Subject: Airtight food container for our kitchen range

Hello,

Our customers want an airtight food storage container with a lid that lifts right off. It is for dry food, soup and leftovers, in cupboards, freezers and lunch bags. We plan for 300,000 a year.

It must take 700 mL of soup and leave room for that soup to freeze. Closed, it may measure no more than 130 mm across, counting everything that sticks out, and 135 mm in height. Empty, it should weigh no more than 120 g. People must be able to see what is inside.

Full and upside down, it must not drip. It must stay shut when it is knocked, and when the air inside cools and pulls on the lid. Closing or opening it must never take more than 25 N from a finger, ten times a week for five years. Three full containers must stand safely on a fourth.

It will see -20 °C in the freezer, 100 °C with boiling soup, the microwave and the dishwasher. Anything that could trap dirt must come out for washing, and every material must be a food-contact grade.

The maker is an injection moulder who buys in rubber parts. The moulds there have no hot runners, so each sprue is cut off afterwards. Assembly is by hand, without glue.

Regards,
Purchasing, kitchenware

# The design

**What the soup, the cold and the finger ask for**

Water grows by 9% as it freezes, so 700 mL becomes 763 mL. The lid also needs some depth inside the mouth. I aim for 850 mL to the rim.

Three loads act on the lid. Upside down, 114 mm of water gives 1.1 kPa, and over the 81.5 cm² inside the seal that is 9 N outward. A container shut at 20 °C and cooled to -20 °C loses 40/293 of its air pressure, 13.8 kPa, which pulls the lid down with about 112 N. Three brimful containers weigh 3 × 0.95 kg, or 28 N; I take 30 N.

The seal will push the lid up far harder than the water does, and the 25 N finger limit decides how it may be made.

**Square plan, four flaps**

A round tub would seal more evenly and also fits the space. But a flap that is moulded onto the lid needs a straight hinge. Even at the full 130 mm allowed, the round lid would be about 114 mm across, and a 50 mm hinge would stand 5.8 mm off its curve at the ends. A rounded square has 57 mm of straight edge on each side.

A plain push-on lid must be pushed home against the whole gasket, which I estimate at 80 to 104 N. Flaps split that load and add leverage. The hook sits 12.3 mm below the hinge and the tip 25.2 mm, a ratio of 2.04. With four flaps each hook carries up to 26 N. On a 38° lead-in with a friction angle of 17°, the finger needs 26 × tan 55° / 2.04 = 18 N. With two flaps it would need 36 N, which is too much.

Separate clips would mean 1.2 million more pieces a year to fit by hand, and joints that hold dirt. The flaps are therefore part of the lid.

**A gasket soft enough for one finger**

A solid silicone cord at 25% squeeze under a 1.7 mm rim gives about 1.5 MPa × 0.25 × 1.7 mm × 337 mm = 215 N. That is 54 N a flap and 38 N at the finger. A hollow cord bends instead of compressing, so I choose a 4.5 mm tube with a 0.65 mm wall, in food-grade silicone of 40 Shore A.

The lid's groove is 3.5 mm wide. It pinches the tube by 1 mm, which holds it without glue, and the tube rises to an oval about 5.2 mm high. The rim stops 3.6 mm below the groove's roof, a squeeze of 1.6 mm or 31%. Lid and collar yield by an estimated 0.5 mm, which leaves about 21%.

**Tub: clear, stiff at the mouth**

Clarified polypropylene random copolymer is clear enough, bears boiling soup and makes good living hinges, so tub and lid share it. The wall is 1.5 mm with 1.1° of draft. A 2 mm wall would add about 20 g and use up the mass allowance.

Below the neck, a collar stands out 4.3 mm from the wall. Its down-turned edge stiffens the mouth and gives the hooks something to catch. Behind each flap this edge becomes a round keel of 0.4 mm radius, with a lip outside it. The unlatched lid rests about 1.6 mm high, so the lip slopes up and outward to meet the hook there. The slope eases from 52° to 38° as the gasket's load grows.

Eight ribs on the neck centre the lid's skirt with about 0.4 mm of play. Their steps lie 0.1 mm below the skirt, so cooling air or a stack can't push the lid down far.

Feet 1.5 mm high stand in the sunken field of the lid below. The floor's flat edge stays level with that lid's border, and its rounded corner passes above it.

**Lid: a hinge that hangs in line**

Each web is 0.35 mm thick, 1.5 mm long and 50 mm wide. Folded through 90° its mean radius is 0.95 mm, so its skin stretches by 0.175 / 0.95 = 18%, which polypropylene with its chains drawn across the web can repeat. The web is moulded at a 45° slope. Folded, its two ends lie one above the other, so the load pulls straight through them: 26 N / (50 × 0.35 mm²) = 1.5 MPa on average. The web is still an arc, so bending raises that to an estimated 6 MPa at its surface.

The hook bar is 31 mm wide and reaches 1.75 mm past the keel. A groove in it seats the keel, and behind that a barb rises 0.6 mm. With the lid down on its stops 0.5 mm still remains, so the flap doesn't fall open when the gasket's load is taken away. The tip flares outward to let a finger behind it.

**Moulds without hot runners**

The tub comes from a two-plate mould parted at the collar's widest line, so no parting line crosses the sealing rim. The gate is in the middle of the floor. From there to the rim's corners is about 170 mm, or 113 wall thicknesses, which fills easily. The sprue is trimmed inside a dimple 0.6 mm deep, and a 0.5 mm lens on the inside makes up for most of that depth.

The lid is moulded in one piece with its flaps level. A central gate sends the melt squarely across each web. Four slides form the grooves behind the barbs. Each hinge is flexed twice while still warm.

The gasket is bought in: extruded tube, cut to 337 mm, laid round a former and butt-spliced in the middle of one side, away from the corners.

**Putting it together**

1. Let tub and lid finish shrinking.
2. Press the gasket into the upturned lid, corners first, without twisting it.
3. Set the lid on the tub from above, flaps out.
4. Fold the flaps down in opposite pairs until they click.

**Check against the brief**

- 700 mL with room to freeze: met. The tub holds about 850 mL, and the ice stops 11 mm below the rim, clear of the lid's inner wall, which reaches down 6.4 mm.
- Size closed: met, about 114 mm over the flaps and 122.5 mm high.
- Mass: met, about 100 g (107 cm³ of polypropylene at 0.9 g/cm³ plus 3 g of silicone).
- Contents visible: met by the clarified grade.
- No drip upside down: to be tested. The gasket's 80 N stands against 9 N, or 54 N once air shut in at 5 °C has warmed to 20 °C. The corners lie farthest from the hooks and keep an estimated 19 to 21% squeeze, which creep will lower; they will leak first, unless the vent below does, so it is tested with them, on soup that was shut in cold.
- Stays shut when knocked or cooled: to be tested. With the gasket's load gone, a flap should still need about 9 N at its tip, but only 3 N if sizes stray by 0.2 mm.
- 25 N at the finger: missed in the cold, else to be tested. I estimate 17 to 22 N to close and a little less to open. But at -20 °C the air still holds the unlatched lid with 112 N, so prising up one edge takes about 56 N until the vent below is added.
- 2,600 openings: to be tested on the webs.
- Three full containers on a fourth: to be tested for the lid's sag. The feet locate in the field, and 30 N is less than the gasket's push, so no hook goes slack.
- -20 to 100 °C, microwave, dishwasher: missed in the cold, else to be tested. Neither material melts at 100 °C (this polypropylene does near 145 °C, and silicone bears 200 °C), but polypropylene softens, so the latches' fit is to be measured after boiling soup, microwave and dishwasher. This polypropylene turns brittle in the cold, so a clarified grade that stays tough at -20 °C must be chosen before release, and knocks and the folding of the webs are to be tested there.
- Dirt traps come out for washing: missed in part. The gasket pulls out, though it sits deep and needs a blunt tool. The lid's 3.5 mm groove and the hollow under the tub's collar stay where they are and need a brush. Neither can be made to come out cheaply, so I ask Purchasing: will a brush do?
- Food contact: met by buying certified grades.
- Cold runners, hand assembly, no glue: met. Two sprues are trimmed per container.

Two more weak spots remain. There is no vent, so soup is frozen and microwaved with the flaps open, and boiling soup must cool before they are shut. If someone forgets, steam can burst the lid open and scald. The lid therefore needs a pull-out silicone vent that a finger can lift to let air in, and that opens by itself well before the hooks let go, but only above 6.6 kPa: the soup's 1.1 kPa plus the 5.5 kPa that air shut in at 5 °C gains by 20 °C. It belongs on the panel's diagonal, so that no weld line from its hole crosses a web, and below the floor of a stacked tub; its size is to be worked out and tested, and it is one more piece to wash. And one flap shut alone tips the lid, so users must work in opposite pairs or keep a hand on top.

Open points, not yet in the model that follows:

- Lid vent: holds up the release.
- Clarified polypropylene that stays tough at -20 °C: still to be chosen, and holds up the release.
- Groove and collar: unchanged, but the release waits for Purchasing's answer too.

design.py (build123d, millimetres) builds the pieces and their assembly, and ends with product, the parts list, where each made piece names the folder of its shop programs. Its other words: bodies: what moves as one, the first standing still; joins: how the copies of a body hold; joints: a tree, each at 0 in the pose drawn; after: joints that move first; lifts_off: kept on by its weight, or free to be pulled out; stops: copies that meet at the end of a range; order: each copy with the way it comes from, and how far; show: about six seconds of the product at work; set: formed after fitting; comes_out: pulls right out; limbs: a latch, tab or flap that bends as part of its piece; carries: the load of its use; yearly: how many are made in a year; spec: the ratings, loads, sizes and flows of such a product.

FILE: design.py
"""Tall airtight food container, 0.85 L: tub, lid with four latching flaps, silicone gasket."""
import math

from build123d import *


# The plan is made of rounded squares with common corner centres; a name in _X is half a width.
CORNER_X = 28.5  # as deep as it is wide, and alike on all four sides
BLEND = 0.4  # small radii
DIMPLE_D, DIMPLE_H = 2, 0.6  # the sprues of tub and lid are trimmed here, in place of hot tips

# Tub
WALL, APRON_T = 1.5, 1.3
RIM_X, DRAFT, NECK_DRAFT, BASE_R = 46.5, 1.1, 0.5, 8
RIM_Z, RIM_T, RIM_R = 116.9, 1.7, 0.35  # a flat sealing edge with round corners
FLOOR_X, FLOOR_R, FLOOR_RISE, FLOOR_SLOPE = 34, 8, 0.4, 60
FOOT_H, FOOT_AT, FOOT_R, FOOT_W, FOOT_TILT = 1.5, 24.5, 12, 3, 6
LENS_D, LENS_H = 7, 0.5
COLLAR_X, COLLAR_Z, COLLAR_H, COLLAR_R = 50.7, 106, 3.5, 1.2
KEEL_X, KEEL_R = 50.4, 0.4  # behind each flap the collar's edge is a round keel
LEAD, ENTRY, KNEE_X, KNEE_R = 38, 52, 51.6, 6  # its lead-in flattens as the gasket's load grows
CATCH_X, CATCH_W, POCKET_W = 53, 34.5, 32  # the lip that carries the lead-in, and room for the barb
STOP_T, STOP_GAP, STOP_PLAY, STOP_RISE = 1.2, 0.1, 0.3, 2  # ribs behind the flaps' borders centre and stop the skirt

# Lid
LID_WALL = 2
LID_X, LID_Z, BAND_Z, LID_DRAFT, SHOULDER_R = 49.3, 122.5, 118.5, 1, 2.5
SKIRT_X, SKIRT_Z, SKIRT_R = 48.6, 113.5, 0.15
GUIDE_Z, GUIDE_T = 110.5, 1.4  # inner wall that enters the mouth
GROOVE_W, GROOVE_DRAFT = 3.5, 0.5
FIELD_X, FIELD_DEPTH, STEP_SLOPE, STEP_R = 38.5, 1.5, 40, 1
PANEL_X, PANEL_R, PANEL_H = 26, 5, 1

# Living hinges and flaps
HINGE_X, HINGE_Z, LEDGE_R = 50.4, 119, 2
WEB_T, WEB_L = 0.35, 1.5
WEB_BLEND, WEB_RUN = 0.6, 0.7  # the radius at each end of the web, and the length that it takes
FLAP_X = 52.1  # inner face, latched
FLAP_W, FLAP_L, FLAP_ROUND, FLAP_T = 50, 24.5, 16, 2.2
BORDER_W, BORDER_T, BORDER_R, EDGE_R = 3, 2.7, 0.45, 0.3
NECK_L, BELLY_AT, BELLY_R, HEEL_AT, HEEL_R = 8, 4.4, 7, 1.3, 1
FLARE_AT, FLARE_R, FLARE_ARC = 15.5, 21, 35
RECESS_W, RECESS_AT, RECESS_DEPTH = 36, 1, 1
HOOK_W, HOOK_T, HOOK_R = 31, 2.6, 1
HOOK_L, HOOK_DRAFT, NOSE_SLOPE = 3.45, 8, 45
BARB_H, BARB_R, BACK_SLOPE = 0.6, 0.5, 37  # higher than STOP_GAP: even with the lid pressed home it must spring past the keel

# Gasket: a hollow cord, drawn round as it is extruded; the groove pinches it to an oval 5.2 high
GASKET_D, GASKET_T = 4.5, 0.65

SEAL_X = RIM_X - WALL + RIM_T / 2
APRON_X = COLLAR_X - APRON_T  # inside of the collar's down-turned edge
SHELF_Z = COLLAR_Z + COLLAR_H
GATE_Z = FOOT_H + FLOOR_RISE
ROOF_Z = LID_Z - LID_WALL
FIELD_Z = LID_Z - FIELD_DEPTH
GASKET_Z = (RIM_Z + ROOF_Z) / 2
KEEL_Z = COLLAR_Z + KEEL_R - KEEL_R / math.tan(math.radians(45 - LEAD / 2))  # its point, before rounding
KNEE_Z = KEEL_Z + (KNEE_X - KEEL_X + KEEL_R) * math.tan(math.radians(LEAD))
CATCH_Z = KNEE_Z + (CATCH_X - KNEE_X) * math.tan(math.radians(ENTRY))
WEB_R = WEB_L / (math.pi / 2)  # folded
WEB = Vector(1, -1).normalized()  # its way in (x, z): moulded sloping, so that folded it hangs in line with its load
BELLY = FLAP_X - HINGE_X  # from the web out to the flap's inner face
FLAP_Z = HINGE_Z - WEB_R * math.sqrt(2)  # where the folded web ends
HOOK_AT = FLAP_Z - COLLAR_Z  # from there to the keel
LEVEL_X, LEVEL_Z = HINGE_X + WEB_L * WEB.X, HINGE_Z + WEB_L * WEB.Y + BELLY  # the flap as moulded
PARTING_Z = LEVEL_Z + EDGE_R


def lean(height, angle):
    return height * math.tan(math.radians(angle))


def slab(half, z0, z1, draft=0, radius=None):
    """A rounded square at z0 that narrows toward z1."""
    with BuildPart() as block:
        with BuildSketch(Plane.XY.offset(z0)):
            RectangleRounded(2 * half, 2 * half, radius or half - CORNER_X)
        extrude(amount=abs(z1 - z0), dir=(0, 0, z1 - z0), taper=draft)
    return block.part


def section(corners):
    """A polygon of (x, y, radius) corners."""
    with BuildSketch() as shape:
        Polygon(*[corner[:2] for corner in corners], align=None)
        for x, y, radius in corners:
            if radius:
                fillet(shape.vertices().sort_by_distance((x, y))[0], radius)
    return shape.sketch


def ring(corners):
    """A section of (x, z, radius) corners, swept round the plan."""
    with BuildPart() as band:
        with BuildSketch(mode=Mode.PRIVATE) as plan:
            RectangleRounded(2 * SEAL_X, 2 * SEAL_X, SEAL_X - CORNER_X)
        with BuildSketch(Plane.XZ.offset(CORNER_X)):
            add(section(corners))
        sweep(path=plan.wire())
    return band.part


def bar(corners, width):
    """A section of (x, z, radius) corners, drawn out along y."""
    with BuildPart() as prism:
        with BuildSketch(Plane.XZ):
            add(section(corners))
        extrude(amount=width / 2, both=True)
    return prism.part


def tub_room():
    """What the tub holds. The middle of the floor is raised, with a lens over the gate."""
    floor_z = FOOT_H + WALL
    with BuildPart() as room:
        add(slab(RIM_X - WALL, RIM_Z, floor_z, DRAFT))
        fillet(room.edges().group_by(Axis.Z)[0], BASE_R - WALL)
        add(slab(FLOOR_X + WALL / 2, floor_z, floor_z + FLOOR_RISE, FLOOR_SLOPE, FLOOR_R), mode=Mode.SUBTRACT)
        with BuildSketch(Plane.XZ.shift_origin((0, 0, GATE_Z + WALL))):
            with BuildLine():
                Polyline((0, LENS_H), (0, 0), (LENS_D / 2, 0))
                TangentArc((0, LENS_H), (LENS_D / 2, 0), tangent=(1, 0))
            make_face()
        revolve(axis=Axis.Z, mode=Mode.SUBTRACT)
    return room.part


def stop():
    """A rib on the neck: the lid's skirt slides down its shoulder and lands on its step."""
    step_z, pilot_x = SKIRT_Z - STOP_GAP, SEAL_X + GROOVE_W / 2 - STOP_PLAY
    with BuildPart() as rib:
        with BuildSketch(Plane.XY.offset(SHELF_Z)):
            with Locations((SEAL_X, 0)):
                Rectangle(LID_X - SEAL_X, STOP_T, align=(Align.MIN, Align.CENTER))
        extrude(amount=RIM_Z - SHELF_Z, taper=NECK_DRAFT)
        add(bar([(COLLAR_X, step_z, 0), (pilot_x, step_z, 0), (pilot_x - lean(STOP_RISE, LID_DRAFT), step_z + STOP_RISE / 2, BLEND),
                 (RIM_X, step_z + STOP_RISE, 0), (SEAL_X, RIM_Z, 0), (COLLAR_X, RIM_Z, 0)], FLAP_W), mode=Mode.SUBTRACT)
    return rib.part


def make_tub():
    wall_x = RIM_X - lean(RIM_Z - SHELF_Z, DRAFT)
    under_z, slant = SHELF_Z - WALL, lean(COLLAR_H / 2, LID_DRAFT)
    with BuildPart() as tub:
        # wall and floor
        add(slab(wall_x, SHELF_Z, FOOT_H, DRAFT))
        fillet(tub.edges().group_by(Axis.Z)[0], BASE_R)
        add(slab(FLOOR_X, FOOT_H, GATE_Z, FLOOR_SLOPE, FLOOR_R), mode=Mode.SUBTRACT)
        with Locations((0, 0, GATE_Z)):
            Cone(DIMPLE_D / 2, 0, DIMPLE_H, align=(Align.CENTER, Align.CENTER, Align.MIN), mode=Mode.SUBTRACT)
        # a curved foot under each corner: a tilted ring that runs out into the floor
        with PolarLocations(FOOT_AT * math.sqrt(2), 4, start_angle=45):
            with Locations((0, 0, FOOT_W / 2 + FOOT_R * math.sin(math.radians(FOOT_TILT)))):
                Torus(FOOT_R, FOOT_W / 2, rotation=(0, FOOT_TILT, 0))
        # neck, and collar with its down-turned edge, blended into the wall
        add(slab(SEAL_X + RIM_T / 2 + lean(RIM_Z - SHELF_Z, NECK_DRAFT), SHELF_Z, RIM_Z, NECK_DRAFT))
        add(ring([(wall_x - WALL / 2, SHELF_Z, 0), (COLLAR_X, SHELF_Z, COLLAR_R), (COLLAR_X - slant, COLLAR_Z, BLEND), (APRON_X, COLLAR_Z, BLEND),
                  (APRON_X - slant, under_z, BLEND), (wall_x - WALL / 2, under_z, 0)]))
        for z in (SHELF_Z, under_z):
            shelf = tub.faces().filter_by(Plane.XY).sort_by(lambda face: abs(face.center().Z - z))[0]
            fillet(shelf.inner_wires()[0].edges(), BLEND)
        # on each side the collar's edge gives way to a catch, between two stops
        with PolarLocations(0, 4):
            with Locations((APRON_X, 0, under_z)):
                Box(2 * APRON_T + BLEND, POCKET_W, COLLAR_H, align=(Align.CENTER, Align.CENTER, Align.MAX), mode=Mode.SUBTRACT)
            add(bar([(KEEL_X - KEEL_R, KEEL_Z, KEEL_R), (KNEE_X, KNEE_Z, KNEE_R), (CATCH_X, CATCH_Z, BLEND), (CATCH_X - slant, SHELF_Z, BLEND),
                     (APRON_X, SHELF_Z, 0), (APRON_X, under_z, 0), (KEEL_X - KEEL_R - slant, under_z, BLEND)], CATCH_W))
            with GridLocations(0, FLAP_W - BORDER_W, 1, 2):
                add(stop())
        add(tub_room(), mode=Mode.SUBTRACT)
        fillet(tub.edges().group_by(Axis.Z)[-1], RIM_R)
    return tub.part


def blade(z0, z1):
    """A layer of the flap between two heights: it runs straight, then flares."""
    with BuildPart() as strip:
        with BuildSketch(Plane.XZ):
            with BuildLine():
                under = JernArc((FLARE_AT, z0), (1, 0), FLARE_R - z0, FLARE_ARC)
                over = JernArc((FLARE_AT, z1), (1, 0), FLARE_R - z1, FLARE_ARC)
                Line(under @ 1, over @ 1)
                Polyline(over @ 0, (0, z1), (0, z0), under @ 0)
            make_face()
        extrude(amount=FLAP_W, both=True)
    return strip.part


def dee(inset):
    """The flap's D-shaped outline."""
    straight, half = FLAP_L - FLAP_ROUND, FLAP_W / 2 - inset
    with BuildPart() as prism:
        with BuildSketch():
            with BuildLine():
                EllipticalCenterArc((straight, 0), FLAP_ROUND - inset, half, start_angle=-90, arc_size=180)
                Polyline((straight, half), (0, half), (0, -half), (straight, -half))
            make_face()
        extrude(amount=FLAP_L, both=True)
    return prism.part


def hook():
    """The bar that snaps under a catch: a groove that seats the keel, a round barb that rises behind it, and a sloping nose."""
    keel, extra = KEEL_X - FLAP_X, 1 / math.cos(math.radians(BACK_SLOPE)) - 1
    valley, peak = HOOK_AT + KEEL_R * extra, HOOK_AT - BARB_H - BARB_R * extra  # before rounding
    run, back = (valley - peak) / lean(1, BACK_SLOPE), HOOK_AT + HOOK_T
    with BuildPart() as tooth:
        add(bar([(peak - BLEND, FLAP_T, 0), (peak - BLEND, RECESS_DEPTH, 0), (peak, RECESS_DEPTH, EDGE_R), (peak, keel + run, BLEND),
                 (valley, keel, EDGE_R), (peak, keel - run, BARB_R), (peak + lean(HOOK_L + keel - run, NOSE_SLOPE), -HOOK_L, BLEND),
                 (back - lean(HOOK_L + RECESS_DEPTH, HOOK_DRAFT), -HOOK_L, BLEND), (back, RECESS_DEPTH, 0)], HOOK_W))
        with BuildSketch(Plane.XY.offset(RECESS_DEPTH)):
            with Locations((back, 0)):
                RectangleRounded(2 * HOOK_T, HOOK_W, HOOK_R, align=(Align.MAX, Align.CENTER))
        extrude(amount=-HOOK_L - RECESS_DEPTH, taper=HOOK_DRAFT, mode=Mode.INTERSECT)
    return tooth.part


def on_web(x, z, along, across, radius=0):
    """A corner that lies along the sloping web from (x, z), and above it by `across` half thicknesses."""
    return x + along * WEB.X - across * WEB.Y * WEB_T / 2, z + along * WEB.Y + across * WEB.X * WEB_T / 2, radius


def flap():
    """One flap lying level: x runs from the web to the tip, and the hook points down."""
    heel = on_web(0, -BELLY, HEEL_AT, -1, HEEL_R)
    end = HOOK_AT + HOOK_T - BLEND
    with BuildPart() as leaf:
        # plate with a raised, rounded border
        add(blade(0, BORDER_T) & dee(0))
        add(blade(FLAP_T, 2 * BORDER_T) & dee(BORDER_W), mode=Mode.SUBTRACT)
        fillet(leaf.edges().filter_by(Axis.X).group_by(Axis.Z)[-1], BORDER_R)
        fillet(leaf.edges().filter_by(Axis.X).group_by(Axis.Z)[0], EDGE_R)
        # the neck curves in toward the web, thins, and runs into it with a radius
        add(bar([on_web(0, -BELLY, 0, -1), heel, (BELLY_AT, 0, BELLY_R), (NECK_L, 0, 0), (NECK_L, EDGE_R, 0),
                 (HEEL_AT, EDGE_R, 0), on_web(0, -BELLY, 0, 2)], FLAP_W))
        add(bar([on_web(0, -BELLY, -WEB_L, 1), on_web(0, -BELLY, WEB_RUN, 1, WEB_BLEND), (BELLY_AT, BORDER_T, BELLY_R),
                 (NECK_L, BORDER_T, 0), (NECK_L, 2 * BORDER_T, 0), (-WEB_L, 2 * BORDER_T, 0)], 2 * FLAP_W), mode=Mode.SUBTRACT)
        # recess that takes the catch's lip and carries the hook
        add(bar([(RECESS_AT, heel[1], 0), (BELLY_AT + RECESS_DEPTH, RECESS_DEPTH, BELLY_R), (end, RECESS_DEPTH, BLEND),
                 (end + lean(BELLY, HOOK_DRAFT), heel[1], 0)], RECESS_W), mode=Mode.SUBTRACT)
        add(hook())
    return leaf.part


def latch(latched):
    """The ledge on one side of the lid, its web and its flap. Both faces of the ledge run into the web with a radius."""
    root = HINGE_X, HINGE_Z
    arch = on_web(*root, -WEB_RUN, -1, WEB_BLEND)
    back = (LID_X + SKIRT_X) / 2
    with BuildPart() as side:
        add(bar([(back, arch[1] - (arch[0] - back), 0), arch, on_web(*root, 0, -1), on_web(*root, 0, 1), on_web(*root, -WEB_BLEND / 2, 1, WEB_BLEND),
                 (LID_X, LID_Z, LEDGE_R), (SEAL_X, LID_Z, 0), (back, ROOF_Z, 0)], FLAP_W))
        web = side.faces().sort_by_distance((HINGE_X, 0, HINGE_Z))[0]
        if latched:
            revolve(web, Axis((HINGE_X + WEB_R * WEB.Y, 0, HINGE_Z - WEB_R * WEB.X), (0, 1, 0)), 90)
        else:
            extrude(web, WEB_L)
        with Locations(Location((FLAP_X, 0, FLAP_Z), (0, 90, 0)) if latched else (LEVEL_X, 0, LEVEL_Z)):
            add(flap())
    return side.part


def make_lid(latched=True):
    """The lid with its flaps folded down, or level as it is moulded."""
    outer, inner = SEAL_X + GROOVE_W / 2, SEAL_X - GROOVE_W / 2
    slant, step = lean(ROOF_Z - GUIDE_Z, GROOVE_DRAFT), lean(FIELD_DEPTH, STEP_SLOPE)
    plate_x, under_z, under_x = (PANEL_X + FIELD_X) / 2, FIELD_Z - LID_WALL, FIELD_X + LID_WALL / 2
    with BuildPart() as lid:
        # sunken field for the feet of a stacked tub, with a raised panel
        add(slab(plate_x, under_z, FIELD_Z))
        add(slab(PANEL_X, FIELD_Z, FIELD_Z + PANEL_H, STEP_SLOPE, PANEL_R))
        fillet(lid.edges().group_by(Axis.Z)[-1], STEP_R)
        add(slab(PANEL_X - LID_WALL / 2, under_z, under_z + PANEL_H, STEP_SLOPE, PANEL_R), mode=Mode.SUBTRACT)
        with Locations(Plane((0, 0, FIELD_Z + PANEL_H), z_dir=(0, 0, -1))):
            Cone(DIMPLE_D / 2, 0, DIMPLE_H, align=(Align.CENTER, Align.CENTER, Align.MIN), mode=Mode.SUBTRACT)
        # border, shoulder, band and skirt; then the gasket's groove, the inner wall and the underside
        add(ring([(plate_x, FIELD_Z, 0), (FIELD_X - step, FIELD_Z, STEP_R), (FIELD_X, LID_Z, STEP_R),
                  (LID_X - lean(LID_Z - PARTING_Z, LID_DRAFT), LID_Z, SHOULDER_R), (LID_X, PARTING_Z, 0),
                  (LID_X - lean(PARTING_Z - BAND_Z, LID_DRAFT), BAND_Z, EDGE_R), (SKIRT_X, BAND_Z, EDGE_R),
                  (SKIRT_X - lean(BAND_Z - SKIRT_Z, GROOVE_DRAFT), SKIRT_Z, SKIRT_R),
                  (outer + slant, SKIRT_Z, SKIRT_R), (outer, ROOF_Z, BLEND), (inner, ROOF_Z, BLEND), (inner - slant, GUIDE_Z, BLEND),
                  (inner - GUIDE_T + slant, GUIDE_Z, BLEND), (inner - GUIDE_T, ROOF_Z, BLEND),
                  (under_x, ROOF_Z, STEP_R), (under_x - step, under_z, STEP_R), (plate_x, under_z, 0)]))
        with PolarLocations(0, 4):
            add(latch(latched))
    return lid.part


def make_gasket():
    """An endless hollow cord."""
    with BuildPart() as gasket:
        with BuildSketch(mode=Mode.PRIVATE) as plan:
            RectangleRounded(2 * SEAL_X, 2 * SEAL_X, SEAL_X - CORNER_X)
        with BuildSketch(Plane.XZ.offset(CORNER_X)):
            with Locations((SEAL_X, 0)):
                Circle(GASKET_D / 2)
                Circle(GASKET_D / 2 - GASKET_T, mode=Mode.SUBTRACT)
        sweep(path=plan.wire())
    return gasket.part


if __name__ == "__main__":
    assembly = Compound(children=[
        Location() * make_tub(),  # Tub-1
        Location() * make_lid(),  # Lid-1
        Location((0, 0, GASKET_Z)) * make_gasket(),  # Gasket-1
    ])

SIDES = {"right flap": (1, 0), "back flap": (0, 1), "left flap": (-1, 0), "front flap": (0, -1)}
PIVOT_X, PIVOT_Z = LEVEL_X - (HINGE_Z - FLAP_Z) / 2, (HINGE_Z + FLAP_Z) / 2  # the web bends over its whole length
LEVEL, SWING, LIFT = 90, 160, 40  # a flap is moulded level, and folds on upward nearly to its ledge
OPEN, SHUT = dict.fromkeys(SIDES, LEVEL), dict.fromkeys(SIDES, 0)
HOME = {"lift": -STOP_GAP}


def limb(name, x, y):
    """The flap on the side that faces (x, y), from its web down. Flap and collar spring as its barb passes the keel."""
    reach = ((SKIRT_X + FLAP_X - HOOK_L) / 2, -FLAP_W / 2 - 1, FLAP_Z - FLAP_L - 1), (FLAP_X + 10, FLAP_W / 2 + 1, FLAP_Z + WEB_R / 2)
    corners = [(x * out - y * along, y * out + x * along, z) for out, along, z in reach]
    return {"name": name, "of": "Lid-1", "box": [list(map(min, *corners)), list(map(max, *corners))],
            "at": [x * PIVOT_X, y * PIVOT_X, PIVOT_Z], "axis": [y, -x, 0], "range": [0, SWING],
            "after": HOME, "holds_by": ["Lid-1", "Tub-1"]}


product = {
    "name": "Airtight food storage container with four latching flaps, 0.85 L",
    "yearly": 300000,
    "pieces": {
        # tub and lid are a translucent, clarified random copolymer for food
        "Tub": {"folder": "tub", "material": "PP", "finish": "clear"},
        "Lid": {"folder": "lid", "material": "PP", "finish": "clear", "set": True},  # its flaps are folded once it is on the tub
        "Gasket": {"folder": "gasket", "material": "silicone", "finish": "#ff7a3c plastic"},  # food grade, 40 Shore A, spliced
    },
    "bodies": {"tub": ["Tub-1"], "lid": ["Lid-1", "Gasket-1"]},
    "joins": [["Gasket-1", "Lid-1", "press"]],  # pinched between the groove's walls; it pulls out for washing
    # the lid is free once its inner wall leaves the mouth; unlatched it rests 1.6 higher than drawn, and the hooks catch it up to 2.3
    "joints": [{"name": "lift", "type": "slide", "on": "tub", "moves": "lid", "at": [0, 0, RIM_Z], "axis": [0, 0, 1],
                "range": [-STOP_GAP, LIFT], "after": OPEN, "comes_out": True, "lifts_off": True}],
    "stops": [{"joint": "lift", "at": -STOP_GAP, "between": ["Lid-1", "Tub-1"]}],
    "limbs": [limb(name, *way) for name, way in SIDES.items()],
    "order": [{"put": ["Tub-1"]},
              {"group": "lid", "steps": [{"put": ["Lid-1"]}, {"put": ["Gasket-1"], "from": [0, 0, -1], "travel": LIFT}]},
              {"put": ["@lid"], "from": [0, 0, 1], "travel": LIFT}],  # flaps level, then folded down in opposite pairs
    "show": [{"move": HOME, "seconds": 0.2}, {"move": OPEN, "seconds": 1.4}, {"move": {"lift": LIFT}, "seconds": 1.4},
             {"move": HOME, "seconds": 1.4}, {"move": SHUT, "seconds": 1.4}, {"move": {"lift": 0}, "seconds": 0.2}],
    "carries": [{"on": ["Lid-1"], "newtons": 30}],  # three filled containers stacked on it
    "spec": {"size": [114, 114, 122], "grams": 100, "use": "kitchen, food, dishwasher", "celsius": [-20, 100]},
}
